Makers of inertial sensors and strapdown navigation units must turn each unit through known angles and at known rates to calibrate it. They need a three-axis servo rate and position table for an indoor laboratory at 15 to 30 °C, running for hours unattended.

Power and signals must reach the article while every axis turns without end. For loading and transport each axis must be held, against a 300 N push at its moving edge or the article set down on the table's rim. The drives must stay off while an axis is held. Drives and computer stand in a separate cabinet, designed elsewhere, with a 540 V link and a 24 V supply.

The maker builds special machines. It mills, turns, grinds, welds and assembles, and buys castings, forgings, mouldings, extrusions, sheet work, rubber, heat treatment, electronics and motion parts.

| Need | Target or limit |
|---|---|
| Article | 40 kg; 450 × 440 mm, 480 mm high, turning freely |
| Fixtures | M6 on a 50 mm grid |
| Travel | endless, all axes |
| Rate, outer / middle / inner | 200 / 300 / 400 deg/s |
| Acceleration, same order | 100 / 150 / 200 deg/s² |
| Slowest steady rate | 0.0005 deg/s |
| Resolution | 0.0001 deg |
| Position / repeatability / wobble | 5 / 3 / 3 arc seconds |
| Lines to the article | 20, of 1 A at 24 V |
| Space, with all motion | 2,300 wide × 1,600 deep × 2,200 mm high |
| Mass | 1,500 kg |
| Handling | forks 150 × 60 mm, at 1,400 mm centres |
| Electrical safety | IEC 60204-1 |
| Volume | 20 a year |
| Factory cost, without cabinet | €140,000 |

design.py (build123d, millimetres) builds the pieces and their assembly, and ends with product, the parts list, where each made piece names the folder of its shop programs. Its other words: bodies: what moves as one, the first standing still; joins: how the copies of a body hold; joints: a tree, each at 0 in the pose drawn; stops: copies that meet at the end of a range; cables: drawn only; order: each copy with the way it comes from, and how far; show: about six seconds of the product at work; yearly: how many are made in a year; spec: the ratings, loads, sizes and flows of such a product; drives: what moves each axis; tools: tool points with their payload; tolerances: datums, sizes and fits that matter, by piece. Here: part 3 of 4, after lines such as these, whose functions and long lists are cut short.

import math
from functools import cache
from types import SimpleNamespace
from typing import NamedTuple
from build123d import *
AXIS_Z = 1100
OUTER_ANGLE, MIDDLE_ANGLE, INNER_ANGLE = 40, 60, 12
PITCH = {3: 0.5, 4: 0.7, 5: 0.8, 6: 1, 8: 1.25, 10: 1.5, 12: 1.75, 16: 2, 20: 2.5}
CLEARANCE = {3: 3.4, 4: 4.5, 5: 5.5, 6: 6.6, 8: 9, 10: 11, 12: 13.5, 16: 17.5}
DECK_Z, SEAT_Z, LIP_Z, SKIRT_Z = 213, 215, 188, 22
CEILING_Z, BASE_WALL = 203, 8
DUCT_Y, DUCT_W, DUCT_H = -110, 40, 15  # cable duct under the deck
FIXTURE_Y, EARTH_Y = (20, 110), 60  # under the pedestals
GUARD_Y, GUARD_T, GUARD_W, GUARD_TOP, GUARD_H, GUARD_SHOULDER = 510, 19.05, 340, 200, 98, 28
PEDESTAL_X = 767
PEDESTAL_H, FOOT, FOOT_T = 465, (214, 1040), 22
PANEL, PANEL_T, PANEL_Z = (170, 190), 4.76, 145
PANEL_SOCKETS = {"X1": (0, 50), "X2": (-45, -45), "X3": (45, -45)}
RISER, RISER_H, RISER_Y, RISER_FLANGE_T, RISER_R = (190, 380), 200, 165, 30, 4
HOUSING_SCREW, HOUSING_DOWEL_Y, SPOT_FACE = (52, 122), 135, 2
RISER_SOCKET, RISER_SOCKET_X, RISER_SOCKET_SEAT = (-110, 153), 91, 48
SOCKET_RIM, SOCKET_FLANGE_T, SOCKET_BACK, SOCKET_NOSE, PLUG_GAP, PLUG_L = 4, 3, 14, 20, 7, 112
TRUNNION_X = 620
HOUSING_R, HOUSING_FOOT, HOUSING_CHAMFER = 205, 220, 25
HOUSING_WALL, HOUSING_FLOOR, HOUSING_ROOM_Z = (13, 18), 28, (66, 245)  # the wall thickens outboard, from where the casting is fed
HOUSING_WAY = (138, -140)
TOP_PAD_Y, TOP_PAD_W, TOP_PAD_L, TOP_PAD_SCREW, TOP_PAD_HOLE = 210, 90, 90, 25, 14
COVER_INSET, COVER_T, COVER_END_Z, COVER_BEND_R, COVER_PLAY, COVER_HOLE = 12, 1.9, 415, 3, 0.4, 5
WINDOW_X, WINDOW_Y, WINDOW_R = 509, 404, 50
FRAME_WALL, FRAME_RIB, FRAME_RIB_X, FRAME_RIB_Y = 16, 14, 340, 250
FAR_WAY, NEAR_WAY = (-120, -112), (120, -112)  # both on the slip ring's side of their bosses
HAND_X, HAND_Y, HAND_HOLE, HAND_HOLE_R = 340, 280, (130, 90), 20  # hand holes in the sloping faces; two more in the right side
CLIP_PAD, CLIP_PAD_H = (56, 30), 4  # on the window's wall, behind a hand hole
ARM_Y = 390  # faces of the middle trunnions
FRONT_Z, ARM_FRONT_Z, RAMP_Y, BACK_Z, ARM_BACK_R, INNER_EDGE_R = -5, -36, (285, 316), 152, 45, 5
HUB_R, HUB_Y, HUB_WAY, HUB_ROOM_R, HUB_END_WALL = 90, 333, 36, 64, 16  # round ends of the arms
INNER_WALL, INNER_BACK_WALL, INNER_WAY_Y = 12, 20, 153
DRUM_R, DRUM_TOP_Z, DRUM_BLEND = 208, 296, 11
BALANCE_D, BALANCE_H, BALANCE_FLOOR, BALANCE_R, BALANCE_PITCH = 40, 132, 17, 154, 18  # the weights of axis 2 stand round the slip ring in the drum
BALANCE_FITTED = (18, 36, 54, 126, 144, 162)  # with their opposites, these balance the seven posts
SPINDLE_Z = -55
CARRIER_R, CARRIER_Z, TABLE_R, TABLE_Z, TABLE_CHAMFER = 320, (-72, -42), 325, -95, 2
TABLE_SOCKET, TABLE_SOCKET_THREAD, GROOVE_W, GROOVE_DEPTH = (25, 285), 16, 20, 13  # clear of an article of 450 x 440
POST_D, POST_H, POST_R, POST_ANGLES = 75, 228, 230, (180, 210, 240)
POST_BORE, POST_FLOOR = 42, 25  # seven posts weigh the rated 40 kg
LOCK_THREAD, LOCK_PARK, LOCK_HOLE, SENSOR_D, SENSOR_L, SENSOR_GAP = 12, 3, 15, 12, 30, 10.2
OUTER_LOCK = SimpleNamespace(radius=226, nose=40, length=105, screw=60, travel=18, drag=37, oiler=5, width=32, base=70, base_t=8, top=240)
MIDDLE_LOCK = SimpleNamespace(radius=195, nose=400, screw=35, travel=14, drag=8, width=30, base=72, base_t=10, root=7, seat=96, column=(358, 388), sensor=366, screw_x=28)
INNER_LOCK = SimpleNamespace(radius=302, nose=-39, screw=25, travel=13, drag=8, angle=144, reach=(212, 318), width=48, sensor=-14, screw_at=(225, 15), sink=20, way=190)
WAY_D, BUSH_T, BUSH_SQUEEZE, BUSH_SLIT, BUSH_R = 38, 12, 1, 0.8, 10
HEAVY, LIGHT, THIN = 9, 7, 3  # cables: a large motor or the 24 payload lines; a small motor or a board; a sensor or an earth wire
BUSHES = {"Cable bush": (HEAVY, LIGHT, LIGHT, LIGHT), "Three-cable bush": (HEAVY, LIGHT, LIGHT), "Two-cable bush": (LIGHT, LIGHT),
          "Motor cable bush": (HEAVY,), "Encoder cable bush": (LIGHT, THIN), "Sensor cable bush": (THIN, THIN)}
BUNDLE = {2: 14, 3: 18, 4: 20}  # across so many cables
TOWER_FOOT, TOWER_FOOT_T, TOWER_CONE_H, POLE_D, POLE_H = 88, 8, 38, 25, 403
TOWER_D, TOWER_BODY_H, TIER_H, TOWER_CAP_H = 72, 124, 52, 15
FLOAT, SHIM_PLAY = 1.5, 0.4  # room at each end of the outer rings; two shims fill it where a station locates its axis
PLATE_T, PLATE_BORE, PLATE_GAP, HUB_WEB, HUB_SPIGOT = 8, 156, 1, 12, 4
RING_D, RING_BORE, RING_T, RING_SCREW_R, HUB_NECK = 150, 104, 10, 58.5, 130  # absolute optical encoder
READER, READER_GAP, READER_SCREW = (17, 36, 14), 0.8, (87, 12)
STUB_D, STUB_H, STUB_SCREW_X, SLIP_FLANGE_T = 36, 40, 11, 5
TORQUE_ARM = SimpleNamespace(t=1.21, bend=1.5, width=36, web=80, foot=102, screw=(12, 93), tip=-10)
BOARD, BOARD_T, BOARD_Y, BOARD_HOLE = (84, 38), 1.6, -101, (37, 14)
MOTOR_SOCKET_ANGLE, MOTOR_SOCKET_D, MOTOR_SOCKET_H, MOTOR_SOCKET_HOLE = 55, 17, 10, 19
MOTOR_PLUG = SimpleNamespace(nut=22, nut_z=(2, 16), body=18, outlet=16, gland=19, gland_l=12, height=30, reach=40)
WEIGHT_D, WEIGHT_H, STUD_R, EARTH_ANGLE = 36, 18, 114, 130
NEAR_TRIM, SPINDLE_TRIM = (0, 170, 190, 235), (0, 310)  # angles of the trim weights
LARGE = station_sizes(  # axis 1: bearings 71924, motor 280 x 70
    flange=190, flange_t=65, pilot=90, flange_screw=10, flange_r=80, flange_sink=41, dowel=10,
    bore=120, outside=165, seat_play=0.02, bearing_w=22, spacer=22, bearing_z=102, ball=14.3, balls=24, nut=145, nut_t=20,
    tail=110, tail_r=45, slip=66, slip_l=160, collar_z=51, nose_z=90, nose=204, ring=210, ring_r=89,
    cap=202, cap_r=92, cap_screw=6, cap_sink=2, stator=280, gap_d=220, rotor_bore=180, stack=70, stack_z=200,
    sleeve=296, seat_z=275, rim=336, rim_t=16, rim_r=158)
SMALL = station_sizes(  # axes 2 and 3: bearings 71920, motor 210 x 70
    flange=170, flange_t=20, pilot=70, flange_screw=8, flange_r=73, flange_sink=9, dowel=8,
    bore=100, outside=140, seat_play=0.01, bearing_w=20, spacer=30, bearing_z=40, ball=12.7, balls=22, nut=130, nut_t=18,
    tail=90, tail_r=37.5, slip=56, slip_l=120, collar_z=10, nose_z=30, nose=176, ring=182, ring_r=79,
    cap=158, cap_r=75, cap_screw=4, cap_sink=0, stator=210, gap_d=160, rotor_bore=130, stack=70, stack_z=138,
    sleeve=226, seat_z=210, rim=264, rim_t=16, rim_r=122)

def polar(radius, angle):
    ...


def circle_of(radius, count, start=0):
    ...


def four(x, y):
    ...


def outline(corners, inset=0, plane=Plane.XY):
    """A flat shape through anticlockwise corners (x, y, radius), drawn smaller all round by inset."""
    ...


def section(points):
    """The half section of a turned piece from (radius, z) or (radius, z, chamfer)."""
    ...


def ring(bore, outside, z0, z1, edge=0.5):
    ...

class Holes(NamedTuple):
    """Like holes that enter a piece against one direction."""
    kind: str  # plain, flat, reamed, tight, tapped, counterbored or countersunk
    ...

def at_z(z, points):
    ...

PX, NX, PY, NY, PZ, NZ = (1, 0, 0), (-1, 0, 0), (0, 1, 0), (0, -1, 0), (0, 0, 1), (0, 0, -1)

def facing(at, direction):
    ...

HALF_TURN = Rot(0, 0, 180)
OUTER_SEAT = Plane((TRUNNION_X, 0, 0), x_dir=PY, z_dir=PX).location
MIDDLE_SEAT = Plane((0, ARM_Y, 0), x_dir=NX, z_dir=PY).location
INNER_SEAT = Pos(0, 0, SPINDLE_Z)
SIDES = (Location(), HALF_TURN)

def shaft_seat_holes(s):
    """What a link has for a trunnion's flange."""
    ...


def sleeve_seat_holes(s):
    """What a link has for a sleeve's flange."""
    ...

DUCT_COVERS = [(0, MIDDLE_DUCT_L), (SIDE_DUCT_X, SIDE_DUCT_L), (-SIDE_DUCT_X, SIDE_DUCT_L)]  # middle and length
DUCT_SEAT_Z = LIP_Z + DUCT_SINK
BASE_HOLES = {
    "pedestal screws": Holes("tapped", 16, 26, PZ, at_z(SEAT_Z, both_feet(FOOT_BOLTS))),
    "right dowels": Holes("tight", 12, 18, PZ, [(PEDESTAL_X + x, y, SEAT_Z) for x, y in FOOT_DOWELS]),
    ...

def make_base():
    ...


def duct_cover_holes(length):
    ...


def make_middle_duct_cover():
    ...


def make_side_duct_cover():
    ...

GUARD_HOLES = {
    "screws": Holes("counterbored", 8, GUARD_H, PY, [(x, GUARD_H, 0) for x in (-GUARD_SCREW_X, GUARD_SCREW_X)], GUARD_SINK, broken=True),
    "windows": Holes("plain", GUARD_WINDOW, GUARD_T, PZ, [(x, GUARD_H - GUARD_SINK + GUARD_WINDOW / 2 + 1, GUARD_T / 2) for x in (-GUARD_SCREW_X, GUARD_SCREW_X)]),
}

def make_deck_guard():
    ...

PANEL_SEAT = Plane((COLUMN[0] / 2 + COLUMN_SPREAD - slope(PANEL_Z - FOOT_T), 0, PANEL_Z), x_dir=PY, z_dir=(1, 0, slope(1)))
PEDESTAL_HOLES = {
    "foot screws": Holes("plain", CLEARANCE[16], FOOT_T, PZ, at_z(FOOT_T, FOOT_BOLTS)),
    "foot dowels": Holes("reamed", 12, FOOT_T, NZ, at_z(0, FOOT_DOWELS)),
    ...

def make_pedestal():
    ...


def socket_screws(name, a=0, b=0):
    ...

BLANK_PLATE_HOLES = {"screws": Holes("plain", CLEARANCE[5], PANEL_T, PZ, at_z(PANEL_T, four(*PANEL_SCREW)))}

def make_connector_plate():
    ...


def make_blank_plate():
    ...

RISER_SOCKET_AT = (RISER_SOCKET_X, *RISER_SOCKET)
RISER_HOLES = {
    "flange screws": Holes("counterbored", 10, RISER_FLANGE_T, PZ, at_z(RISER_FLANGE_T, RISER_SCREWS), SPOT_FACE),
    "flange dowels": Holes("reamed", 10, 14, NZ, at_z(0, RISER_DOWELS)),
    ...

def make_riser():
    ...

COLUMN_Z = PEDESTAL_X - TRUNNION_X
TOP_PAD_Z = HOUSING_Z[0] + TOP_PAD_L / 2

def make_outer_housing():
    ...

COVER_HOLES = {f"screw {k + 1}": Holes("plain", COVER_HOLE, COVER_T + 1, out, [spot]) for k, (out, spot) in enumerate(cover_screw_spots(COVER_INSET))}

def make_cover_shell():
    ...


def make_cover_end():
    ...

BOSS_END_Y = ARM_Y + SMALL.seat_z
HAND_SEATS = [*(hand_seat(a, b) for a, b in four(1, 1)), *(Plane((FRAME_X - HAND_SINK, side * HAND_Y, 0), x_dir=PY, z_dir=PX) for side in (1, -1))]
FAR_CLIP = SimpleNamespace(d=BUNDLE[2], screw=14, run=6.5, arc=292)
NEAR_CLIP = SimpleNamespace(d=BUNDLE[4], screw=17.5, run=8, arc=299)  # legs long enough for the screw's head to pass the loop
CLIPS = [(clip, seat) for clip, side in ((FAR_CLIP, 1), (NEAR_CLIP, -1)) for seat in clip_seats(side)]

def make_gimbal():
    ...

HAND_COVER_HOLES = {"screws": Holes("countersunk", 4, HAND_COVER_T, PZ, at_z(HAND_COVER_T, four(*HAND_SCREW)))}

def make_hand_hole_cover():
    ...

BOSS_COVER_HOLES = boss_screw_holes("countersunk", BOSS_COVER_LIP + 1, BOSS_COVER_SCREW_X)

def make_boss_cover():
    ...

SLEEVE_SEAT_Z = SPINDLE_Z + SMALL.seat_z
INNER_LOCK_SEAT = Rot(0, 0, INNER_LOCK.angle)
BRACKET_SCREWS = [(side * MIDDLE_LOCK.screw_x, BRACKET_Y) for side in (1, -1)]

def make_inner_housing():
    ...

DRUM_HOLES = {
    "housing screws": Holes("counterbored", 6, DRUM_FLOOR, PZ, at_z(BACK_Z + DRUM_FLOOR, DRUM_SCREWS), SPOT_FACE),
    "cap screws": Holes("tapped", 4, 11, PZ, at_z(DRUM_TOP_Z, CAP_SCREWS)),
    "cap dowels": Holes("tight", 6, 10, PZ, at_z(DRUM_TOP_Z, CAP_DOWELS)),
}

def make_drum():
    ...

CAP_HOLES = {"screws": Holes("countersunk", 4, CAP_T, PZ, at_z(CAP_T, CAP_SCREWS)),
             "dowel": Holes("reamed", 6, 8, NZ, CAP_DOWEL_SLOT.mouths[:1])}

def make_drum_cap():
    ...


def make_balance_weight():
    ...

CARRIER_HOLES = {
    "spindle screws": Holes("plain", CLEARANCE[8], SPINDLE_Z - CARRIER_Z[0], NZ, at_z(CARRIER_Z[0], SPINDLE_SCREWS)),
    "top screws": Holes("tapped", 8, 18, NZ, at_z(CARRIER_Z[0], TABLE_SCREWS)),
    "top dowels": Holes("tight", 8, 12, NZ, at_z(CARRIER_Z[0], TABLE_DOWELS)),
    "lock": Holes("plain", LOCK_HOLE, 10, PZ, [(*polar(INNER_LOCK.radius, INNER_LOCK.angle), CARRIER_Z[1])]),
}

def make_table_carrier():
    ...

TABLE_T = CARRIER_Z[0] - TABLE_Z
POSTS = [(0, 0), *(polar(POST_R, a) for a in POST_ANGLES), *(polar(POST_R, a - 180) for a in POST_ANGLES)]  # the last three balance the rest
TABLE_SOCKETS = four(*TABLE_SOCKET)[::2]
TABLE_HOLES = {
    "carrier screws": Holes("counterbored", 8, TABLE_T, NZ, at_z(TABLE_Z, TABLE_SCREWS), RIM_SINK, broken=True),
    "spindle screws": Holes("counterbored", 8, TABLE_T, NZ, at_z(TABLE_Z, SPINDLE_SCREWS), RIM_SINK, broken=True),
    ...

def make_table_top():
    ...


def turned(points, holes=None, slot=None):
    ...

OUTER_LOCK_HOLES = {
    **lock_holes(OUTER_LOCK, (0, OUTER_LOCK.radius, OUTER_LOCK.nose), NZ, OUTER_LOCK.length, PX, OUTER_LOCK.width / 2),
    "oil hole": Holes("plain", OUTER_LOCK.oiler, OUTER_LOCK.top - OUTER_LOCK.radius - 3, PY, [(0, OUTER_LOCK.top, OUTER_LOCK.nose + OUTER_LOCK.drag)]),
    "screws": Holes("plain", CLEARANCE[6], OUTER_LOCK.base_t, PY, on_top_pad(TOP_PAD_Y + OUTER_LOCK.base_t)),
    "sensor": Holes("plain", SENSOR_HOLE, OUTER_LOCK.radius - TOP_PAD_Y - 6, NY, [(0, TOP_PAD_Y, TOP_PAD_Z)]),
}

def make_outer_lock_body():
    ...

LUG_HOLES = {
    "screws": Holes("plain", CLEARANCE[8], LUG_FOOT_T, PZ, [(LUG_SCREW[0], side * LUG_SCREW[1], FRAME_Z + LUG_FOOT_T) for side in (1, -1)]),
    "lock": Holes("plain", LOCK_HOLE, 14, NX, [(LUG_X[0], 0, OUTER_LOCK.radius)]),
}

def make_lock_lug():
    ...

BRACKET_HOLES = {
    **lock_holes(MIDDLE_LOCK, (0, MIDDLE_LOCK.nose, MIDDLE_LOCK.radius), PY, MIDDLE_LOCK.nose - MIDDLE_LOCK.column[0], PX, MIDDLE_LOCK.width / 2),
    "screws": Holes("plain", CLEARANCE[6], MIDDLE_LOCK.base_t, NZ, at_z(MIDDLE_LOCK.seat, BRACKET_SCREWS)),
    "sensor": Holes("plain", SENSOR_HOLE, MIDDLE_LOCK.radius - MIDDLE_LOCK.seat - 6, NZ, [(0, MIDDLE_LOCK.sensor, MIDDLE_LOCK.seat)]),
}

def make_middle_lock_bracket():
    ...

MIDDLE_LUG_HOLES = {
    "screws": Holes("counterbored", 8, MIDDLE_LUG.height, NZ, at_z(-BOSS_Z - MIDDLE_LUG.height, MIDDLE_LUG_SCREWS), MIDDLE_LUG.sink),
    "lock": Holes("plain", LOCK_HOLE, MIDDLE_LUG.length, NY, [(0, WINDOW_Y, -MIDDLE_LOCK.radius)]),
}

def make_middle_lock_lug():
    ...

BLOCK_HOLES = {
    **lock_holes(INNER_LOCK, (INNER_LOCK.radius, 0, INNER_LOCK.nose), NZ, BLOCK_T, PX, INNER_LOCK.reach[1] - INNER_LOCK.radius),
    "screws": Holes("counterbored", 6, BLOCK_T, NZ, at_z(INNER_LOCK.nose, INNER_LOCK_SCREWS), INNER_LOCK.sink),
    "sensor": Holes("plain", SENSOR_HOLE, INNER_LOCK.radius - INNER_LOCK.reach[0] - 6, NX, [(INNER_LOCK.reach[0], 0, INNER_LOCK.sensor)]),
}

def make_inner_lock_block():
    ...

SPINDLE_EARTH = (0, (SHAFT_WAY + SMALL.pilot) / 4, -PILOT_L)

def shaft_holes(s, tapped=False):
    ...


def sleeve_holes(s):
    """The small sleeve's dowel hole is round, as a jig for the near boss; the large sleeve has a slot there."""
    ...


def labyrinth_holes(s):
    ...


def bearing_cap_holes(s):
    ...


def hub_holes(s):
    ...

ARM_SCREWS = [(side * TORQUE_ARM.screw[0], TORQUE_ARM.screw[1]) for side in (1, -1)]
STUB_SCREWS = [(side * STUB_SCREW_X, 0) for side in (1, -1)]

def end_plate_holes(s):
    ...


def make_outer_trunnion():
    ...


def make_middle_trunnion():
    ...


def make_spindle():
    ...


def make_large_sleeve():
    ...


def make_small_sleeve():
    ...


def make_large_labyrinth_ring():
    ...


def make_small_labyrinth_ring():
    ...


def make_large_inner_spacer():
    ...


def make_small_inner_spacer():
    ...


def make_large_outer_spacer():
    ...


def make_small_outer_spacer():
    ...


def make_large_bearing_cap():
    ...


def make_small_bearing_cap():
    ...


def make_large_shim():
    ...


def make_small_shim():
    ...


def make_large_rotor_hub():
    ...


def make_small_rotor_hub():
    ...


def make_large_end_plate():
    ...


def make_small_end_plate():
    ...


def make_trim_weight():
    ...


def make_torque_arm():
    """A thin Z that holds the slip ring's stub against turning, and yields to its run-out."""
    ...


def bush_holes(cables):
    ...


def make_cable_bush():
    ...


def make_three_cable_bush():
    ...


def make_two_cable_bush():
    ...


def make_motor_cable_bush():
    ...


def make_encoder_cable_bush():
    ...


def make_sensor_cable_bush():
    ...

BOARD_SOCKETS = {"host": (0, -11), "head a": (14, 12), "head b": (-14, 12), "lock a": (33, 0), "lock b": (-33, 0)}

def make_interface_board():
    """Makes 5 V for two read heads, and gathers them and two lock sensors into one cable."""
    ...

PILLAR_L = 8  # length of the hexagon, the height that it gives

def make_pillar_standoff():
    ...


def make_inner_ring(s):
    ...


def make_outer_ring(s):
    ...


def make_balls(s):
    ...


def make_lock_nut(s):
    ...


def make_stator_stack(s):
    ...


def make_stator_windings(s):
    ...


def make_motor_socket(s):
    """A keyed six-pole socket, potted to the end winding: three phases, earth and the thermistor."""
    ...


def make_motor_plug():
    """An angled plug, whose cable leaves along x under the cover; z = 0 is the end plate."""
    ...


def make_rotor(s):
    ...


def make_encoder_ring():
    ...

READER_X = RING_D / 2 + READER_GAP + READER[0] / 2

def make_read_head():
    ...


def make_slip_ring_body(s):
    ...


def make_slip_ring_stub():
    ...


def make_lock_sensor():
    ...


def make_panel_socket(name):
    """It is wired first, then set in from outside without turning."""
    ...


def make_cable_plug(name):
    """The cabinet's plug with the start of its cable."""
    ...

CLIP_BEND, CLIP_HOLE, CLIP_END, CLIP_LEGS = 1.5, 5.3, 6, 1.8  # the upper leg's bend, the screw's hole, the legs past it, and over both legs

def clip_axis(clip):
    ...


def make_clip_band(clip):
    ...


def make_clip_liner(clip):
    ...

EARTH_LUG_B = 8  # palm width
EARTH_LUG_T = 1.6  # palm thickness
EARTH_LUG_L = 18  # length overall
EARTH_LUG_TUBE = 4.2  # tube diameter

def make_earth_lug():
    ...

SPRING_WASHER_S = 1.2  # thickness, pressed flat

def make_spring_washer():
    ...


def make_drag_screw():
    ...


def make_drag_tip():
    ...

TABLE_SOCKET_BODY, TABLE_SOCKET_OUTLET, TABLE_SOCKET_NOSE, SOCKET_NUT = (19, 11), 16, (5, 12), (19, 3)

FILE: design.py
def make_table_socket():
    """It goes in from behind with its moulded lead, which leaves along the groove; the groove keeps it from turning."""
    r, web, (wide, high) = TABLE_SOCKET_THREAD / 2, TABLE_T - GROOVE_DEPTH, TABLE_SOCKET_BODY
    threaded, nose = TABLE_SOCKET_NOSE
    with BuildPart() as socket:
        revolve(section([(0, -web), (r, -web), (r, threaded, 0.8), (7, threaded), (7, nose), (5, nose), (5, 2), (0, 2)]), Axis.Z)
        corners = [(wide / 2, wide / 2, wide / 2 - 0.5), (-wide / 2, wide / 2, wide / 2 - 0.5), (-wide / 2, -TABLE_SOCKET_OUTLET, 2), (wide / 2, -TABLE_SOCKET_OUTLET, 2)]
        extrude(outline(corners, 0, Plane.XY.offset(-web)), -high)
    return socket.part


def make_socket_nut():
    with BuildPart() as nut:
        with BuildSketch():
            RegularPolygon(SOCKET_NUT[0] / 2, 6, major_radius=False)
            Circle(TABLE_SOCKET_THREAD / 2, mode=Mode.SUBTRACT)
        extrude(amount=SOCKET_NUT[1])
    return nut.part


def make_tower_foot():
    points = [(TOP_PAD_HOLE / 2, 0), (TOWER_FOOT / 2, 0), (TOWER_FOOT / 2, TOWER_FOOT_T, 1), (29, TOWER_FOOT_T), (27, 18), (17, 27), (16, TOWER_CONE_H), (POLE_D / 2, TOWER_CONE_H), (POLE_D / 2, TOWER_FOOT_T), (TOP_PAD_HOLE / 2, TOWER_FOOT_T)]
    return turned(points, {"screws": Holes("plain", CLEARANCE[6], TOWER_FOOT_T, PZ, at_z(TOWER_FOOT_T, four(TOP_PAD_SCREW, TOP_PAD_SCREW)))})


def make_tower_pole():
    return turned([p[:2] for p in ring(POLE_D - 4, POLE_D, TOWER_FOOT_T, POLE_H)])


def make_tower_body():
    top = POLE_H + TOWER_BODY_H
    with BuildPart() as body:
        revolve(section([(POLE_D / 2, POLE_H - 16), (16, POLE_H - 16), (18, POLE_H), (TOWER_D / 2, POLE_H, 4), (TOWER_D / 2, top, 1), (0, top), (0, POLE_H), (POLE_D / 2, POLE_H)]), Axis.Z)
        with Locations((0, 0, POLE_H + 40), (0, 0, POLE_H + 51)):  # the buzzer's slots
            with PolarLocations(TOWER_D / 2, 6, 30):
                Box(24, 26, 5, mode=Mode.SUBTRACT)
    return body.part


def make_tower_tier():
    return turned([(0, 0), (TOWER_D / 2, 0, 1), (TOWER_D / 2, TIER_H, 1), (0, TIER_H)])


def make_tower_cap():
    return turned([(0, 0), (TOWER_D / 2, 0), (TOWER_D / 2, TOWER_CAP_H, 4), (0, TOWER_CAP_H)])


# ================================================================ Places of the copies, in the order of assembly
AXIS = Pos(0, 0, AXIS_Z)
GIMBAL = AXIS * Rot(OUTER_ANGLE, 0, 0)
INNER = GIMBAL * Rot(0, MIDDLE_ANGLE, 0)
TABLE = INNER * Rot(0, 0, INNER_ANGLE)
FEET = [side * Pos(PEDESTAL_X, 0, SEAT_Z) for side in SIDES]
RISERS = [foot * Pos(0, 0, PEDESTAL_H) for foot in FEET]
PANELS = [foot * PANEL_SEAT.location for foot in FEET]
FLIP = Rot(180, 0, 0)

PLACES, BODIES, JOINS, ORDER, LOCK_JOINTS, LOCK_STOPS = {}, {"base": []}, [], [], [], []


def point(frame, *at):
    return [round(v, 3) for v in (frame * Pos(*at)).position]


def way(frame, direction=PZ):
    return [round(v, 6) for v in (frame * Pos(direction)).position - frame.position]


def fit(piece, body, *places):
    """Notes copies of a piece on a body, and gives their names."""
    copies = PLACES.setdefault(piece, [])
    names = [f"{piece}-{len(copies) + k + 1}" for k in range(len(places))]
    copies += places
    BODIES.setdefault(body, []).extend(names)
    return names


def put(names, frame=Location(), travel=60, direction=PZ):
    return {"put": names, "from": way(frame, direction), "travel": travel}


def group(name, steps):
    ORDER.append({"group": name, "steps": steps})
    return ["@" + name]


def screws(body, frame, holes, size, length, kind="Screw"):
    """The step that drives a screw into each of these holes."""
    # On the turning links and in the stations, screws and lock nuts are set with thread locker
    places = [frame * place for place in holes.places(holes.sink)]
    return put(fit(f"{kind} M{size}x{length}", body, *places), places[0], length + holes.sink + 10)


def dowels(body, frame, holes, host, through=0):
    """The step that presses a dowel half way into each of these holes; through: a flange that is there already."""
    places = [frame * place for place in holes.places(holes.size)]
    names = fit(f"Dowel {holes.size}x{2 * holes.size}", body, *places)
    JOINS.extend([name, host[0], "press"] for name in names)
    return put(names, places[0], 30 + through)


def heads_at(z, points):
    return Holes("plain", 0, 0, PZ, at_z(z, points))


def earth_stud(body, frame):
    """A ring lug under a spring washer, on a spot that is masked from paint and anodising."""
    return [put(fit("Earth lug", body, frame), frame), put(fit("Spring washer", body, frame * Pos(0, 0, EARTH_LUG_T)), frame),
            screws(body, frame, heads_at(EARTH_LUG_T + SPRING_WASHER_S, [(0, 0)]), 4, 8)]


def bushes(body, host, ways):
    """The step that presses its bush into each of these cable ways."""
    names = [fit(way.bush, body, way.frame * Pos(0, 0, -BUSH_T))[0] for way in ways]
    JOINS.extend([name, host[0], "press"] for name in names)
    return put(names, ways[0].frame, 60)


def station(name, s, shaft, fixed, moving, host, link, ways, plug_turn=-35, floats=False, set_sleeve=False, shrunk=False, encoder=False, slip_ring=False, trim=()):
    """One bearing station with its motor. fixed and moving are (body, frame); host carries the sleeve, link the shaft; ways are (x, y, turn, bush) of its cables.
    A floating station's trunnion is clocked true to the other end's, and a set sleeve is centred on a mandrel in the other end's bearings;
    their seats are scraped square, and their dowels are reamed through the flange after that.
    A shrunk sleeve's land is ground to its measured bore, for 0.035 to 0.045 of grip. It drops into its host, warmed to 70 C;
    when that is cold, the sleeve is dowelled likewise and the host's trunnion seats are scraped."""
    size = "Large" if s is LARGE else "Small"
    (still, frame), (turns, spin) = fixed, moving
    st = SimpleNamespace(s=s, frame=frame, spin=spin, body=still)
    st.shaft = fit(shaft, turns, spin)
    st.shaft_steps = [put(st.shaft, frame, 330)]
    if link:
        dowel = dowels(turns, spin, shaft_seat_holes(s)["dowel"], link, s.flange_t * floats)
        st.shaft_steps.append(screws(turns, spin, shaft_holes(s)["flange screws"], s.flange_screw, 40 if s is LARGE else 25))
        st.shaft_steps = [*st.shaft_steps, dowel] if floats else [dowel, *st.shaft_steps]
    sleeve, st.stator = fit(f"{size} sleeve", still, frame), fit(f"{size} stator stack", still, frame)
    sleeve_set = group(f"{name} sleeve", [{"put": sleeve}, put(fit(f"{size} labyrinth ring", still, frame), frame, 20, NZ), screws(still, frame, labyrinth_holes(s)["screws"], 4, 12),
                                          put(st.stator + fit(f"{size} stator windings", still, frame) + fit(f"{size} motor socket", still, frame), frame, 130)])
    dowel = dowels(still, frame, sleeve_seat_holes(s)["dowel"], host, s.rim_t * (set_sleeve or shrunk))
    st.sleeve_steps = [put(sleeve_set, frame, 320), screws(still, frame, sleeve_holes(s)["flange screws"], 8, 20)]
    st.sleeve_steps = [*st.sleeve_steps, dowel] if set_sleeve or shrunk else [dowel, *st.sleeve_steps]
    if shrunk:
        JOINS.append([sleeve[0], host[0], "press"])

    def bearing(z):
        inner = fit(f"{size} bearing inner ring", turns, spin * Pos(0, 0, z))
        JOINS.append([inner[0], st.shaft[0], "press"])
        return put(inner + fit(f"{size} bearing outer ring", still, frame * Pos(0, 0, z)) + fit(f"{size} bearing balls", turns, spin * Pos(0, 0, z)), frame, 220)

    between = Pos(0, 0, s.bearing_z + s.bearing_w)
    shims = [[] if floats else [put(fit(f"{size} shim", still, frame * Pos(0, 0, z)), frame, 220)] for z in (s.bearing_z - FLOAT, s.bearing_top)]
    steps = [*shims[0], bearing(s.bearing_z), put(fit(f"{size} inner spacer", turns, spin * between), frame, 200), put(fit(f"{size} outer spacer", still, frame * between), frame, 200),
             bearing(s.bearing_top - s.bearing_w), *shims[1], put(fit(f"{size} lock nut", turns, spin * Pos(0, 0, s.bearing_top)), frame, 150),
             put(fit(f"{size} bearing cap", still, frame), frame, 150), screws(still, frame, bearing_cap_holes(s)["screws"], s.cap_screw, 16)]
    st.rotor, hub = fit(f"{size} rotor", turns, spin), fit(f"{size} rotor hub", turns, spin)
    JOINS.extend([[st.stator[0], sleeve[0], "glue"], [st.rotor[0], hub[0], "glue"]])  # the stator's bond leads its heat to the sleeve and the casting
    steps += [dowels(turns, spin, shaft_holes(s)["hub dowel"], st.shaft), put(group(f"{name} rotor", [{"put": hub}, put(st.rotor, frame, 120)]), frame, 140),
              screws(turns, spin, hub_holes(s)["shaft screws"], 6, 20),
              put(fit(f"{size} end plate", still, frame), frame), screws(still, frame, end_plate_holes(s)["sleeve screws"], 5, 16)]
    deck, top = frame * Pos(0, 0, s.top), spin * Pos(0, 0, s.top)
    st.earth = deck * Pos(polar(STUD_R, EARTH_ANGLE)) * Rot(0, 0, EARTH_ANGLE - 90)
    st.plug = deck * Pos(polar(s.socket_r, MOTOR_SOCKET_ANGLE)) * Rot(0, 0, plug_turn)
    st.ways = [SimpleNamespace(frame=frame * Pos(x, y, s.seat_z) * Rot(0, 0, turn), bush=bush, cables=BUSHES[bush]) for x, y, turn, bush in ways]
    steps += [*earth_stud(still, st.earth), bushes(still, host, st.ways)]
    if encoder:
        board = deck * Pos(0, BOARD_Y, PILLAR_L)
        steps += [put(fit("Encoder ring", turns, top), frame), screws(turns, top, heads_at(RING_T, circle_of(RING_SCREW_R, 4, 45)), 4, 16),
                  put(fit("Read head", still, deck, deck * HALF_TURN), frame), screws(still, deck, heads_at(READER[2], four(*READER_SCREW)), 3, 20),
                  put(fit("Standoff", still, *[board * Pos(x, y, -PILLAR_L) for x, y in four(*BOARD_HOLE)]), frame),
                  put(fit("Interface board", still, board), frame), screws(still, board, heads_at(BOARD_T, four(*BOARD_HOLE)), 3, 6)]
    if slip_ring:
        steps += [put(fit(f"{size} slip ring body", turns, top) + fit(f"{size} slip ring stub", still, deck), frame, s.slip_l + 30),
                  screws(turns, top, heads_at(HUB_SPIGOT + SLIP_FLANGE_T, circle_of(s.tail_r, 3, 30)), 4, 12), put(fit("Torque arm", still, deck), frame),
                  screws(still, deck, heads_at(TORQUE_ARM.t, ARM_SCREWS), 4, 8), screws(still, deck, heads_at(STUB_H + TORQUE_ARM.t, STUB_SCREWS), 4, 8)]
    if trim:
        spots = [polar(STUD_R, angle) for angle in trim]
        steps += [put(fit("Trim weight", still, *[deck * Pos(x, y) for x, y in spots]), frame), screws(still, deck, heads_at(WEIGHT_H, spots), 6, 25)]
    st.steps = [*steps, put(fit("Motor plug", still, st.plug), frame)]
    return st


def stow_lock(name, lock, piece, holes, body, frame, nose, sensor, after):
    """A lock's block with its sensor and screw; nose's z points away from the hole that the screw enters."""
    block, eye = fit(piece, body, frame), fit("Lock sensor", body, frame * sensor)
    parked = frame * nose * Pos(0, 0, LOCK_PARK + lock.screw)
    screw = fit(f"Lock screw M{LOCK_THREAD}x{lock.screw}", name, parked)
    side = frame * facing((nose * Pos(0, 0, lock.drag)).position, holes["drag screw"].out) * Pos(0, 0, LOCK_THREAD / 2)
    drag = fit("Drag screw", body, side) + fit("Drag tip", body, side)
    home, off = (round(360 * run / PITCH[LOCK_THREAD], 1) for run in (-lock.travel, lock.screw - lock.travel + 1))
    JOINS.append([eye[0], block[0], "glue"])  # retaining compound, which lets go when it is warmed
    LOCK_JOINTS.append({"name": name, "type": "screw", "on": body, "moves": name, "at": point(parked, 0, 0, 0), "axis": way(parked),
                        "pitch": PITCH[LOCK_THREAD], "range": [home, off], "comes_out": True, "after": after, "holds_by": [drag[1], screw[0]]})
    LOCK_STOPS.append({"joint": name, "at": home, "between": [screw[0], block[0]]})
    return group(name, [{"put": block}, put(eye, frame * sensor, 110, NZ), put(screw, parked, 130), put(drag, side, 20)])


def panel_socket(piece, name, place):
    """The steps that screw a socket's flange, or a blank one, to its seat."""
    return [put(fit(piece, "base", place), place), screws("base", place, heads_at(SOCKET_FLANGE_T, socket_screws(name)), 3, 8)]

# Cable ways: x, y, the turn of the bush at which its cables lie side by side, and the bush
RIGHT_WAYS = [(*HOUSING_WAY, 45, "Three-cable bush"), (-HOUSING_WAY[0], HOUSING_WAY[1], 270, "Cable bush")]
LEFT_WAYS = [(*HOUSING_WAY, 0, "Motor cable bush"), (-HOUSING_WAY[0], HOUSING_WAY[1], 270, "Encoder cable bush")]
FAR_WAYS, NEAR_WAYS = [(*FAR_WAY, 135, "Two-cable bush")], [(*NEAR_WAY, 227, "Cable bush")]
DRUM_WAYS = [(0, -INNER_WAY_Y, 150, "Three-cable bush"), (0, INNER_WAY_Y, 0, "Sensor cable bush")]

base = fit("Base", "base", Location())
pedestals = fit("Pedestal", "base", *FEET)
risers = fit("Riser", "base", *RISERS)
housings = fit("Outer housing", "base", *[AXIS * side * OUTER_SEAT for side in SIDES])
gimbal = fit("Gimbal", "gimbal", GIMBAL)
inner_housing = fit("Inner housing", "inner frame", INNER)

RIGHT, LEFT = (station(name, LARGE, "Outer trunnion", ("base", AXIS * side * OUTER_SEAT), ("gimbal", GIMBAL * side * OUTER_SEAT), [host], gimbal, **outfit)
               for name, side, host, outfit in zip(("right", "left"), SIDES, housings, (dict(ways=RIGHT_WAYS, slip_ring=True), dict(ways=LEFT_WAYS, floats=True, encoder=True))))
FAR, NEAR = (station(name, SMALL, "Middle trunnion", ("gimbal", GIMBAL * side * MIDDLE_SEAT), ("inner frame", INNER * side * MIDDLE_SEAT), gimbal, inner_housing, **outfit)
             for name, side, outfit in zip(("far", "near"), SIDES, (dict(ways=FAR_WAYS, plug_turn=175, encoder=True), dict(ways=NEAR_WAYS, floats=True, set_sleeve=True, slip_ring=True, trim=NEAR_TRIM))))
SPINDLE = station("spindle", SMALL, "Spindle", ("inner frame", INNER * INNER_SEAT), ("table", TABLE * INNER_SEAT), inner_housing, None, DRUM_WAYS, shrunk=True, encoder=True, slip_ring=True, trim=SPINDLE_TRIM)

BLOCK = INNER * INNER_LOCK_SEAT
outer_lock = stow_lock("outer lock", OUTER_LOCK, "Outer lock body", OUTER_LOCK_HOLES, "base", LEFT.frame, facing((0, OUTER_LOCK.radius, OUTER_LOCK.nose), PZ),
                       facing((0, OUTER_LOCK.radius - SENSOR_GAP, TOP_PAD_Z), PY), {"outer": -OUTER_ANGLE})
middle_lock = stow_lock("middle lock", MIDDLE_LOCK, "Middle lock bracket", BRACKET_HOLES, "inner frame", INNER, facing((0, MIDDLE_LOCK.nose, MIDDLE_LOCK.radius), NY),
                        facing((0, MIDDLE_LOCK.sensor, MIDDLE_LOCK.radius - SENSOR_GAP), PZ), {"middle": 180 - MIDDLE_ANGLE})
inner_lock = stow_lock("inner lock", INNER_LOCK, "Inner lock block", BLOCK_HOLES, "inner frame", BLOCK, facing((INNER_LOCK.radius, 0, INNER_LOCK.nose), PZ),
                       facing((INNER_LOCK.radius - SENSOR_GAP, 0, INNER_LOCK.sensor), PX), {"inner": -INNER_ANGLE})

carrier, drum = fit("Table carrier", "table", TABLE), fit("Drum", "inner frame", INNER)
TABLE_SOCKET_PLACES = [TABLE * Pos(x, y, TABLE_Z) * Rot(0, 0, 180 * (y > 0)) * FLIP for x, y in TABLE_SOCKETS]
table_top = group("table top", [{"put": fit("Table top", "table", TABLE)}, put(fit("Table socket", "table", *TABLE_SOCKET_PLACES), INNER, 40),
                                put(fit("Socket nut", "table", *TABLE_SOCKET_PLACES), INNER, 20, NZ)])
# The carrier's seat and front are scraped until the top runs flat and true within 0.02 on its own spindle.
table = group("table", [{"put": carrier}, dowels("table", TABLE, CARRIER_HOLES["top dowels"], carrier),
                        put(table_top, INNER, 40, NZ), screws("table", TABLE, TABLE_HOLES["carrier screws"], 8, 30)])
TABLE_EARTH = SPINDLE.spin * Plane(SPINDLE_EARTH, x_dir=NY, z_dir=NZ).location

# Axis 2 is balanced for each article while it is locked face up, where no unbalance along axis 3 can turn it.
# With the table bare and no weights, the drum's side is heavier by 5.06 kg m. A post takes 1.16 kg m off that, and a balance weight adds 0.25.
# The seven posts are the test load; an article takes their place. One of under 5 kg m about axis 2 keeps two, four or six of them at the rim.
# Up to nine pairs of weights then bring any load, to 40 kg 300 high, within 2.5 N m.
POST_PLACES = [TABLE * Pos(x, y, TABLE_Z) * FLIP for x, y in POSTS]
BALANCE_SEATS = [INNER * side * Pos(*polar(BALANCE_R, angle), SLEEVE_SEAT_Z) for angle in BALANCE_FITTED for side in SIDES]
inner_frame = group("inner frame", [
    {"put": inner_housing}, *SPINDLE.sleeve_steps, put(SPINDLE.shaft, INNER, 300, NZ), *SPINDLE.steps,
    put(inner_lock, INNER, 40, NZ), screws("inner frame", BLOCK, BLOCK_HOLES["screws"], 6, 25),
    put(middle_lock, INNER, 80), screws("inner frame", INNER, heads_at(MIDDLE_LOCK.seat + MIDDLE_LOCK.base_t, BRACKET_SCREWS), 6, 20),
    dowels("table", SPINDLE.spin, shaft_holes(SMALL, tapped=True)["flange dowel"], SPINDLE.shaft), *earth_stud("table", TABLE_EARTH),
    put(table, INNER, 60, NZ), screws("table", TABLE, TABLE_HOLES["spindle screws"], 8, 45),
    put(fit("Post", "table", *POST_PLACES), INNER, 30, NZ), put(fit("Screw M6x40", "table", *[place * Pos(0, 0, POST_FLOOR) for place in POST_PLACES]), INNER, POST_H + 30, NZ),
    put(drum, INNER, 140), screws("inner frame", INNER, DRUM_HOLES["housing screws"], 6, 20),
    put(fit("Balance weight", "inner frame", *BALANCE_SEATS), INNER, BALANCE_H + 20),
    put(fit("Screw M8x30", "inner frame", *[seat * Pos(0, 0, BALANCE_FLOOR) for seat in BALANCE_SEATS]), INNER, BALANCE_H + 30),
    dowels("inner frame", INNER, DRUM_HOLES["cap dowels"], drum),
    put(fit("Drum cap", "inner frame", INNER * Pos(0, 0, DRUM_TOP_Z)), INNER, 30), screws("inner frame", INNER * Pos(0, 0, DRUM_TOP_Z), CAP_HOLES["screws"], 4, 20, "Black screw")])

frame_steps = [{"put": gimbal}]
for clip, seat in CLIPS:
    place = GIMBAL * seat.location
    frame_steps += [put(fit(f"Clip band {clip.d}", "gimbal", place) + fit(f"Clip liner {clip.d}", "gimbal", place), place, 160),
                    screws("gimbal", place, heads_at(CLIP_LEGS, [(clip.screw, 0)]), 5, 12)]
frame_steps.append(put(inner_frame, GIMBAL, 650))
for st in (FAR, NEAR):
    frame_steps += [*st.shaft_steps, *st.sleeve_steps, *st.steps, put(fit("Boss cover", "gimbal", st.frame), st.frame, 120),
                    *[screws("gimbal", st.frame, holes, 4, 12, "Countersunk screw") for holes in BOSS_COVER_HOLES.values()]]
frame_steps += [put(fit("Lock lug", "gimbal", GIMBAL), GIMBAL), screws("gimbal", GIMBAL, LUG_HOLES["screws"], 8, 25),
                put(fit("Middle lock lug", "gimbal", GIMBAL), GIMBAL, 40, NZ), screws("gimbal", GIMBAL, MIDDLE_LUG_HOLES["screws"], 8, 30)]
frame = group("gimbal with the inner frame", frame_steps)

base_steps = [{"put": base}]
for middle, length in DUCT_COVERS:
    place = Pos(middle, DUCT_Y, DUCT_SEAT_Z)
    base_steps += [put(fit("Side duct cover" if middle else "Middle duct cover", "base", place), travel=DECK_Z, direction=NZ),
                   screws("base", place, duct_cover_holes(length)["screws"], 4, 12, "Countersunk screw")]

GUARD = Pos(0, GUARD_Y, DECK_Z) * Rot(90, 0, 0)
EARTH = Pos(PEDESTAL_X, EARTH_Y, DECK_Z)
main = [{"put": group("base with its duct", base_steps)}, dowels("base", Location(), BASE_HOLES["right dowels"], base), *earth_stud("base", EARTH), put(pedestals),
        put(fit("Deck guard", "base", GUARD)), screws("base", GUARD, GUARD_HOLES["screws"], 8, 90)]
for foot, place, pedestal, riser, housing in zip(FEET, RISERS, pedestals, risers, housings):
    main += [screws("base", foot, PEDESTAL_HOLES["foot screws"], 16, 45, "Foot screw"), dowels("base", foot, PEDESTAL_HOLES["riser dowels"], [pedestal]),
             put([riser]), screws("base", place, RISER_HOLES["flange screws"], 10, 45, "Riser screw"), dowels("base", place, RISER_HOLES["housing dowels"], [riser]),
             put([housing]), {"put": screws("base", place, heads_at(RISER_H + HOUSING_FLOOR, four(*HOUSING_SCREW)), 12, 45)["put"],
                              "path": [[0, 0, HOUSING_FOOT - HOUSING_FLOOR], [LARGE.seat_z * v for v in way(place, PX)]]}]  # in through the sleeve's bore
# The empty housings are lined up on a mandrel: the risers' roofs are scraped to height, and the left pedestal is shifted under its foot screws.
# Its dowels are then reamed through the foot, which is open from above. The gimbal hangs in slings until both stations are built.
main += [dowels("base", Location(), BASE_HOLES["left dowels"], base, FOOT_T), put(frame, travel=900)]
for st in (RIGHT, LEFT):
    main += [*st.shaft_steps, *st.sleeve_steps, *st.steps]
for seat in HAND_SEATS:
    place = GIMBAL * seat.location
    main += [put(fit("Hand hole cover", "gimbal", place), place, 20), screws("gimbal", place, HAND_COVER_HOLES["screws"], 4, 12, "Cover screw")]
SOCKETS = {name: PANELS[0] * Pos(x, y, PANEL_T) for name, (x, y) in PANEL_SOCKETS.items()}
connector_plate = group("connector plate", [{"put": fit("Connector plate", "base", PANELS[0])},
                                            *[step for name, place in SOCKETS.items() for step in panel_socket(f"Panel socket {name}", name, place)]])
for st, side, plate in zip((RIGHT, LEFT), PANELS, (connector_plate, fit("Blank plate", "base", PANELS[1]))):
    shell, end = fit("Cover shell", "base", st.frame), fit("Cover end", "base", st.frame * Pos(0, 0, COVER_END_Z - COVER_T))
    JOINS.append([shell[0], end[0], "weld"])  # TIG corner seam all round, which melts both cut edges; dressed round before painting
    main += [put(group(f"{shell[0]} welded", [{"put": shell}, put(end, st.frame, 20)]), st.frame, 180),
             *[screws("base", st.frame, holes, 4, 8, "Button screw") for holes in COVER_HOLES.values()],
             put(plate, side), screws("base", side, BLANK_PLATE_HOLES["screws"], 5, 12)]

PAYLOAD_SOCKET, SPARE_SOCKET = (place * Plane(RISER_SOCKET_AT, x_dir=PY, z_dir=PX).location for place in RISERS)
TOWER = RIGHT.frame * Plane((0, TOP_PAD_Y, TOP_PAD_Z), x_dir=PX, z_dir=PY).location
TIERS = [TOWER * Pos(0, 0, POLE_H + TOWER_BODY_H + k * TIER_H) for k in range(3)]
tower = [*fit("Tower foot", "base", TOWER), *fit("Tower pole", "base", TOWER), *fit("Tower body", "base", TOWER),
         *fit("Green tier", "base", TIERS[0]), *fit("Red tier", "base", TIERS[1]), *fit("Tower cap", "base", TIERS[2])]
main += [*panel_socket("Panel socket X4", "X4", PAYLOAD_SOCKET), *panel_socket("Blanking flange", "X4", SPARE_SOCKET),
         *[put(fit(f"Cable plug {name}", "base", place), place) for name, place in SOCKETS.items()], put(fit("Socket cap", "base", PAYLOAD_SOCKET), PAYLOAD_SOCKET),
         put(outer_lock), screws("base", LEFT.frame, OUTER_LOCK_HOLES["screws"], 6, 20),
         put(tower)]
for side in (1, -1):
    pair = fit("Screw M6x20", "base", *[TOWER * Pos(side * TOP_PAD_SCREW, y, TOWER_FOOT_T) for y in (-TOP_PAD_SCREW, TOP_PAD_SCREW)])
    main.append({"put": pair, "path": [[0, 0, 40], [0, side * 250, 0]]})
ORDER += main


# ================================================================ Cables
# They lie in braided sleeving. Each is drawn in before its plug is crimped on, and the slip rings have short leads with in-line plugs
def spots_of(legs):
    return [(frame * Pos(*p)).position for frame, points in legs for p in points]


def cable(body, d, finish, *legs):
    """A cable along corners, each leg (frame, points), bent at 3.3 diameters' radius."""
    spots = spots_of(legs)
    ways = [(b - a).normalized() for a, b in zip(spots, spots[1:])]
    through = [(spots[0], ways[0])]
    for spot, a, b in zip(spots[1:], ways, ways[1:]):
        reach = 3.3 * d * math.tan(math.radians(a.get_angle(b)) / 2)
        through += [(spot - a * reach, a), (spot + b * reach, b)]
    through.append((spots[-1], ways[-1]))
    return {"d": d, "finish": finish, "through": [[body, [round(v, 2) for v in p], [round(v, 4) for v in w]] for p, w in through]}


WORLD = Location()
POWER, SIGNAL, PAYLOAD, SENSOR = "orange rubber", "green rubber", "grey rubber", "black rubber"  # DESINA jackets: orange for motors, green for feedback
EARTH_WIRE = "yellow rubber"  # green and yellow
LOFT, STUB_LEVEL = 44, 28  # cables cross an end plate, and reach a slip ring's stub, at these heights


def harness(way, first, *legs):
    """The corners of each of a bush's cables: straight on to the height first above its mouth, then side by side in a bundle along the legs."""
    spine = spots_of([(way.frame, [(0, 0, 0), (0, 0, first)]), *legs])
    ways = [(b - a).normalized() for a, b in zip(spine, spine[1:])]
    runs = []
    for d, hole in zip(way.cables, bush_holes(way.cables)):
        offset, run = (way.frame * Pos(hole)).position - spine[0], []
        for spot, a, b in zip(spine[1:], ways, [*ways[1:], ways[-1]]):
            mitre = offset - a * offset.dot(b) / (1 + a.dot(b))
            run.append(tuple(spot + mitre))
            offset = (mitre - b * mitre.dot(b)).normalized() * (BUNDLE[len(way.cables)] - d) / 2
        runs.append(run)
    return runs


def toward_bush(run):
    return WORLD, run[::-1]


def in_bush(st, way, hole, *heights):
    """Straight through one hole of a bush, at heights from the end plate."""
    way = st.ways[way]
    return way.frame, [(*bush_holes(way.cables)[hole], st.s.top - st.s.seat_z + height) for height in heights]


def over_plate(st, *points):
    return st.frame, [(x, y, st.s.top + height) for x, y, height in points]


def to_motor(st, lead=40):
    return st.plug, [(x, 0, MOTOR_PLUG.height) for x in (MOTOR_PLUG.reach + lead, MOTOR_PLUG.reach)]


def to_board(st, socket, height=LOFT):
    x, y = BOARD_SOCKETS[socket]
    return over_plate(st, (x, BOARD_Y + y, height), (x, BOARD_Y + y, PILLAR_L + BOARD_T))


def to_stub(st, way):
    """The bundle from a bush straight in to the slip ring's stub."""
    x, y, _ = (st.frame.inverse() * st.ways[way].frame).position
    end = polar(STUB_D / 2, math.degrees(math.atan2(y, x)))
    return [(WORLD, run) for run in harness(st.ways[way], st.s.top - st.s.seat_z + STUB_LEVEL, over_plate(st, (*end, STUB_LEVEL)))]


def to_slip_ring(st, x, y, z):
    return st.spin, [(x, y, z), (x, y, st.s.top + HUB_SPIGOT - st.s.slip_l)]


def read_head_cables(st):
    z = st.s.top
    return [cable(st.body, 4, SENSOR, (st.frame, [(side * READER_X, -READER[1] / 2, z + 7), (side * READER_X, -34, z + 7), (side * 68, -58, z + 32)]), to_board(st, socket, 32))
            for side, socket in ((1, "head a"), (-1, "head b"))]


def to_socket(name, a=0, b=0, lead=75):
    """Square into a socket's back, at a, b from its middle."""
    return SOCKETS[name], [(a, b, -SOCKET_BACK - lead), (a, b, -SOCKET_BACK)]


def backward(leg):
    return leg[0], leg[1][::-1]


def column_harness(st, way, side, *end):
    """From one of a housing's two ways down through its floor and the riser."""
    return harness(st.ways[way], -70, (st.frame, [(side * 28, y, COLUMN_Z + 13) for y in (-168, -500)]), *end)


def under_deck(dy):
    """Down through the deck, along the duct, and up the left pedestal."""
    y, z = DUCT_Y + dy, (DUCT_SEAT_Z + CEILING_Z) / 2
    return WORLD, [(PEDESTAL_X, y, SEAT_Z + 35), (PEDESTAL_X, y, z), (-PEDESTAL_X, y, z), (-PEDESTAL_X, y, SEAT_Z + 120)]


def gimbal_harness(st, side, clip):
    """From a boss round inside the frame, through two clips, to the outer slip ring."""
    x, y = (v + FRAME_WALL + CLIP_PAD_H + clip_axis(clip) for v in (WINDOW_X, WINDOW_Y))
    return harness(st.ways[0], y + 12 - BOSS_END_Y, (GIMBAL, [(HAND_X - 70, side * y, 0), (x, side * y, 0)]), to_slip_ring(RIGHT, side * 12, 0, x - TRUNNION_X))


def sensor_cable(start, hole, socket):
    """From a lock on the inner frame up into the drum, and over the slip ring to its board."""
    return cable("inner frame", THIN, SENSOR, start, in_bush(SPINDLE, 1, hole, -109, 66), to_board(SPINDLE, socket, 66))


def from_lug(frame, run):
    return frame, [(x, 0, EARTH_LUG_TUBE / 2) for x in (EARTH_LUG_L - EARTH_LUG_B, run)]


def earth_wire(st):
    """From the earth pin of a motor's plug to its station, since the stator is only bonded in."""
    x, y = polar(st.s.socket_r, MOTOR_SOCKET_ANGLE)
    tail = [(x + a, y + b, MOTOR_PLUG.nut_z[1] + 3) for a, b in (polar(r, 120) for r in (35, MOTOR_PLUG.body / 2))]
    return cable(st.body, THIN, EARTH_WIRE, from_lug(st.earth, 24), over_plate(st, *tail))


REAR_RUNS, FRONT_RUNS = column_harness(RIGHT, 0, 1, to_socket("X3")), column_harness(RIGHT, 1, -1, to_socket("X2"))
FAR_RUNS, NEAR_RUNS = gimbal_harness(FAR, 1, FAR_CLIP), gimbal_harness(NEAR, -1, NEAR_CLIP)
INNER_RUNS = harness(SPINDLE.ways[0], -95, (INNER, [(0, -RAMP_Y[0] + 20, 50)]), to_slip_ring(NEAR, 0, 0, HUB_Y - 12 - ARM_Y))
LEFT_FLOOR = [(LEFT.frame, [(side * 28, y, COLUMN_Z) for y in (-500, -168)]) for side in (1, -1)]
GROOVE_Z = CARRIER_Z[0] - GROOVE_DEPTH + TABLE_SOCKET_BODY[1] / 2
CABLES = [
    # Base
    cable("base", HEAVY, POWER, backward(to_socket("X1", 6, 0, 95)), toward_bush(REAR_RUNS[0][:3]), in_bush(RIGHT, 0, 0, MOTOR_PLUG.height), to_motor(RIGHT, 55)),
    cable("base", HEAVY, POWER, backward(to_socket("X1", -6, 0, 115)), under_deck(-6), LEFT_FLOOR[0], in_bush(LEFT, 0, 0, -94, MOTOR_PLUG.height), to_motor(LEFT, 55)),
    *[cable("base", LIGHT, POWER, toward_bush(FRONT_RUNS[k]), to_stub(RIGHT, 1)[k]) for k in (1, 2, 3)],
    *[cable("base", LIGHT, SIGNAL, toward_bush(REAR_RUNS[k]), to_stub(RIGHT, 0)[k]) for k in (1, 2)],
    cable("base", LIGHT, SIGNAL, backward(to_socket("X3", -2, -5, 50)), under_deck(6), LEFT_FLOOR[1], in_bush(LEFT, 1, 0, -94, LOFT + 10), to_board(LEFT, "host", LOFT + 10)),
    cable("base", HEAVY, PAYLOAD, (PAYLOAD_SOCKET, [(0, 0, -SOCKET_BACK), (0, 0, -70)]), (RISERS[0], [(16, -34, RISER_SOCKET[1])]), toward_bush(FRONT_RUNS[0][:2]), to_stub(RIGHT, 1)[0]),
    cable("base", 5, SENSOR, backward(to_socket("X3", 6, -5, 125)), (FEET[0], [(-30, 10, 300)]),
          (RIGHT.frame, [(10, -170, COLUMN_Z - 30), *[(*polar(170, a), TOP_PAD_Z) for a in (-50, -10, 30, 65)], (0, 170, TOP_PAD_Z), (0, TOP_PAD_Y + POLE_H, TOP_PAD_Z)])),
    cable("base", THIN, SENSOR, (LEFT.frame, [(0, OUTER_LOCK.radius - SENSOR_GAP - SENSOR_L, TOP_PAD_Z), (0, 170, TOP_PAD_Z), *[(*polar(170, a), TOP_PAD_Z) for a in (125, 160, 195)]]),
          in_bush(LEFT, 1, 1, -184, 30), to_board(LEFT, "lock b", 30)),
    *read_head_cables(LEFT),
    # Gimbal
    cable("gimbal", LIGHT, POWER, toward_bush(FAR_RUNS[0]), in_bush(FAR, 0, 0, MOTOR_PLUG.height), to_motor(FAR, 130)),
    cable("gimbal", LIGHT, SIGNAL, toward_bush(FAR_RUNS[1]), in_bush(FAR, 0, 1, LOFT), to_board(FAR, "host")),
    cable("gimbal", LIGHT, POWER, toward_bush(NEAR_RUNS[2]), in_bush(NEAR, 0, 2, MOTOR_PLUG.height), to_motor(NEAR, 50)),
    *[cable("gimbal", d, finish, toward_bush(NEAR_RUNS[k]), to_stub(NEAR, 0)[k]) for k, d, finish in ((0, HEAVY, PAYLOAD), (1, LIGHT, POWER), (3, LIGHT, SIGNAL))],
    *read_head_cables(FAR),
    # Inner frame
    cable("inner frame", LIGHT, POWER, toward_bush(INNER_RUNS[2]), in_bush(SPINDLE, 0, 2, LOFT + 10), over_plate(SPINDLE, (65, -85, LOFT + 10), (118, -15, LOFT + 10)), to_motor(SPINDLE, 35)),
    cable("inner frame", LIGHT, SIGNAL, toward_bush(INNER_RUNS[1]), in_bush(SPINDLE, 0, 1, LOFT), to_board(SPINDLE, "host")),
    cable("inner frame", HEAVY, PAYLOAD, toward_bush(INNER_RUNS[0]), in_bush(SPINDLE, 0, 0, LOFT + 10),
          over_plate(SPINDLE, (-62, -85, LOFT + 10), *[(*polar(r, 225), STUB_LEVEL) for r in (45, STUB_D / 2)])),
    *read_head_cables(SPINDLE),
    sensor_cable((INNER, [(0, MIDDLE_LOCK.sensor, MIDDLE_LOCK.radius - SENSOR_GAP - SENSOR_L), (0, MIDDLE_LOCK.sensor, 0), (0, HUB_Y - 15, 0)]), 0, "lock a"),
    sensor_cable((BLOCK, [(INNER_LOCK.radius - SENSOR_GAP - SENSOR_L, 0, INNER_LOCK.sensor), (INNER_LOCK.way, 0, INNER_LOCK.sensor), (INNER_LOCK.way, 0, 50)]), 1, "lock b"),
    # Table
    *[cable("table", 6, PAYLOAD, backward(to_slip_ring(SPINDLE, side * 20, 0, GROOVE_Z - SPINDLE_Z)), (TABLE, [(side * TABLE_SOCKET[0], side * (TABLE_SOCKET[1] - TABLE_SOCKET_OUTLET), GROOVE_Z)])) for side in (1, -1)],
    # Earth
    cable("base", THIN, EARTH_WIRE, from_lug(EARTH, 65), (FEET[0], [(65, 9, PANEL_Z + 10)]), to_socket("X1", 0, -9, 25)),
    *map(earth_wire, (RIGHT, LEFT, FAR, NEAR, SPINDLE)),
    cable("table", THIN, EARTH_WIRE, from_lug(TABLE_EARTH, SPINDLE_EARTH[1]), (SPINDLE.spin, [(0, 0, SMALL.top + HUB_SPIGOT - SMALL.slip_l)])),
]


def placed(piece, shape):
    return [place * shape for place in PLACES[piece]]


if __name__ == "__main__":
    assembly = Compound(children=[
        *placed("Base", make_base()),  # Base
        *placed("Pedestal", make_pedestal()),  # Pedestal
        *placed("Riser", make_riser()),  # Riser
        *placed("Outer housing", make_outer_housing()),  # Outer housing
        *placed("Gimbal", make_gimbal()),  # Gimbal
        *placed("Inner housing", make_inner_housing()),  # Inner housing
        *placed("Outer trunnion", make_outer_trunnion()),  # Outer trunnion
        *placed("Large sleeve", make_large_sleeve()),  # Large sleeve
        *placed("Large labyrinth ring", make_large_labyrinth_ring()),  # Large labyrinth ring
        *placed("Large bearing inner ring", make_inner_ring(LARGE)),  # Large bearing inner ring
        *placed("Large bearing outer ring", make_outer_ring(LARGE)),  # Large bearing outer ring
        *placed("Large bearing balls", make_balls(LARGE)),  # Large bearing balls
        *placed("Large inner spacer", make_large_inner_spacer()),  # Large inner spacer
        *placed("Large outer spacer", make_large_outer_spacer()),  # Large outer spacer
        *placed("Large lock nut", make_lock_nut(LARGE)),  # Large lock nut
        *placed("Large bearing cap", make_large_bearing_cap()),  # Large bearing cap
        *placed("Large stator stack", make_stator_stack(LARGE)),  # Large stator stack
        *placed("Large rotor", make_rotor(LARGE)),  # Large rotor
        *placed("Large rotor hub", make_large_rotor_hub()),  # Large rotor hub
        *placed("Large stator windings", make_stator_windings(LARGE)),  # Large stator windings
        *placed("Large motor socket", make_motor_socket(LARGE)),  # Large motor socket
        *placed("Large end plate", make_large_end_plate()),  # Large end plate
        *placed("Large slip ring body", make_slip_ring_body(LARGE)),  # Large slip ring body
        *placed("Large slip ring stub", make_slip_ring_stub()),  # Large slip ring stub
        *placed("Torque arm", make_torque_arm()),  # Torque arm
        *placed("Large shim", make_large_shim()),  # Large shim
        *placed("Encoder ring", make_encoder_ring()),  # Encoder ring
        *placed("Read head", make_read_head()),  # Read head
        *placed("Standoff", make_pillar_standoff()),  # Standoff
        *placed("Interface board", make_interface_board()),  # Interface board
        *placed("Middle trunnion", make_middle_trunnion()),  # Middle trunnion
        *placed("Small sleeve", make_small_sleeve()),  # Small sleeve
        *placed("Small labyrinth ring", make_small_labyrinth_ring()),  # Small labyrinth ring
        *placed("Small bearing inner ring", make_inner_ring(SMALL)),  # Small bearing inner ring
        *placed("Small bearing outer ring", make_outer_ring(SMALL)),  # Small bearing outer ring
        *placed("Small bearing balls", make_balls(SMALL)),  # Small bearing balls
        *placed("Small inner spacer", make_small_inner_spacer()),  # Small inner spacer
        *placed("Small outer spacer", make_small_outer_spacer()),  # Small outer spacer
        *placed("Small lock nut", make_lock_nut(SMALL)),  # Small lock nut
        *placed("Small bearing cap", make_small_bearing_cap()),  # Small bearing cap
        *placed("Small stator stack", make_stator_stack(SMALL)),  # Small stator stack
        *placed("Small rotor", make_rotor(SMALL)),  # Small rotor
        *placed("Small rotor hub", make_small_rotor_hub()),  # Small rotor hub
        *placed("Small stator windings", make_stator_windings(SMALL)),  # Small stator windings
        *placed("Small motor socket", make_motor_socket(SMALL)),  # Small motor socket

        *placed("Small end plate", make_small_end_plate()),  # Small end plate
        *placed("Trim weight", make_trim_weight()),  # Trim weight
        *placed("Small shim", make_small_shim()),  # Small shim
        *placed("Small slip ring body", make_slip_ring_body(SMALL)),  # Small slip ring body
        *placed("Small slip ring stub", make_slip_ring_stub()),  # Small slip ring stub
        *placed("Spindle", make_spindle()),  # Spindle
        *placed("Outer lock body", make_outer_lock_body()),  # Outer lock body
        *placed("Lock sensor", make_lock_sensor()),  # Lock sensor
        *placed("Middle lock bracket", make_middle_lock_bracket()),  # Middle lock bracket
        *placed("Inner lock block", make_inner_lock_block()),  # Inner lock block
        *placed("Table carrier", make_table_carrier()),  # Table carrier
        *placed("Table top", make_table_top()),  # Table top
        *placed("Table socket", make_table_socket()),  # Table socket
        *placed("Drum", make_drum()),  # Drum
        *placed("Drum cap", make_drum_cap()),  # Drum cap
        *placed("Balance weight", make_balance_weight()),  # Balance weight
        *placed("Boss cover", make_boss_cover()),  # Boss cover
        *placed("Hand hole cover", make_hand_hole_cover()),  # Hand hole cover
        *placed("Lock lug", make_lock_lug()),  # Lock lug
        *placed("Middle lock lug", make_middle_lock_lug()),  # Middle lock lug
        *placed("Cable bush", make_cable_bush()),  # Cable bush
        *placed("Three-cable bush", make_three_cable_bush()),  # Three-cable bush
        *placed("Two-cable bush", make_two_cable_bush()),  # Two-cable bush
        *placed("Motor cable bush", make_motor_cable_bush()),  # Motor cable bush
        *placed("Encoder cable bush", make_encoder_cable_bush()),  # Encoder cable bush
        *placed("Sensor cable bush", make_sensor_cable_bush()),  # Sensor cable bush
        *placed("Motor plug", make_motor_plug()),  # Motor plug
        *placed("Clip band 14", make_clip_band(FAR_CLIP)),  # Clip band 14
        *placed("Clip liner 14", make_clip_liner(FAR_CLIP)),  # Clip liner 14
        *placed("Clip band 20", make_clip_band(NEAR_CLIP)),  # Clip band 20
        *placed("Clip liner 20", make_clip_liner(NEAR_CLIP)),  # Clip liner 20
        *placed("Drag screw", make_drag_screw()),  # Drag screw
        *placed("Drag tip", make_drag_tip()),  # Drag tip
        *placed("Socket nut", make_socket_nut()),  # Socket nut
        *placed("Earth lug", make_earth_lug()),  # Earth lug
        *placed("Spring washer", make_spring_washer()),  # Spring washer
        *placed("Deck guard", make_deck_guard()),  # Deck guard
        *placed("Middle duct cover", make_middle_duct_cover()),  # Middle duct cover
        *placed("Side duct cover", make_side_duct_cover()),  # Side duct cover
        *placed("Cover shell", make_cover_shell()),  # Cover shell
        *placed("Cover end", make_cover_end()),  # Cover end
        *placed("Connector plate", make_connector_plate()),  # Connector plate
        *placed("Blank plate", make_blank_plate()),  # Blank plate
        *placed("Tower foot", make_tower_foot()),  # Tower foot
        *placed("Tower pole", make_tower_pole()),  # Tower pole
        *placed("Tower body", make_tower_body()),  # Tower body
        *placed("Green tier", make_tower_tier()),  # Green tier
        *placed("Red tier", make_tower_tier()),  # Red tier
        *placed("Tower cap", make_tower_cap()),  # Tower cap
        *placed("Panel socket X1", make_panel_socket("X1")),  # Panel socket X1
        *placed("Panel socket X2", make_panel_socket("X2")),  # Panel socket X2
        *placed("Panel socket X3", make_panel_socket("X3")),  # Panel socket X3
        *placed("Panel socket X4", make_panel_socket("X4")),  # Panel socket X4
        *placed("Cable plug X1", make_cable_plug("X1")),  # Cable plug X1
        *placed("Cable plug X2", make_cable_plug("X2")),  # Cable plug X2
        *placed("Cable plug X3", make_cable_plug("X3")),  # Cable plug X3
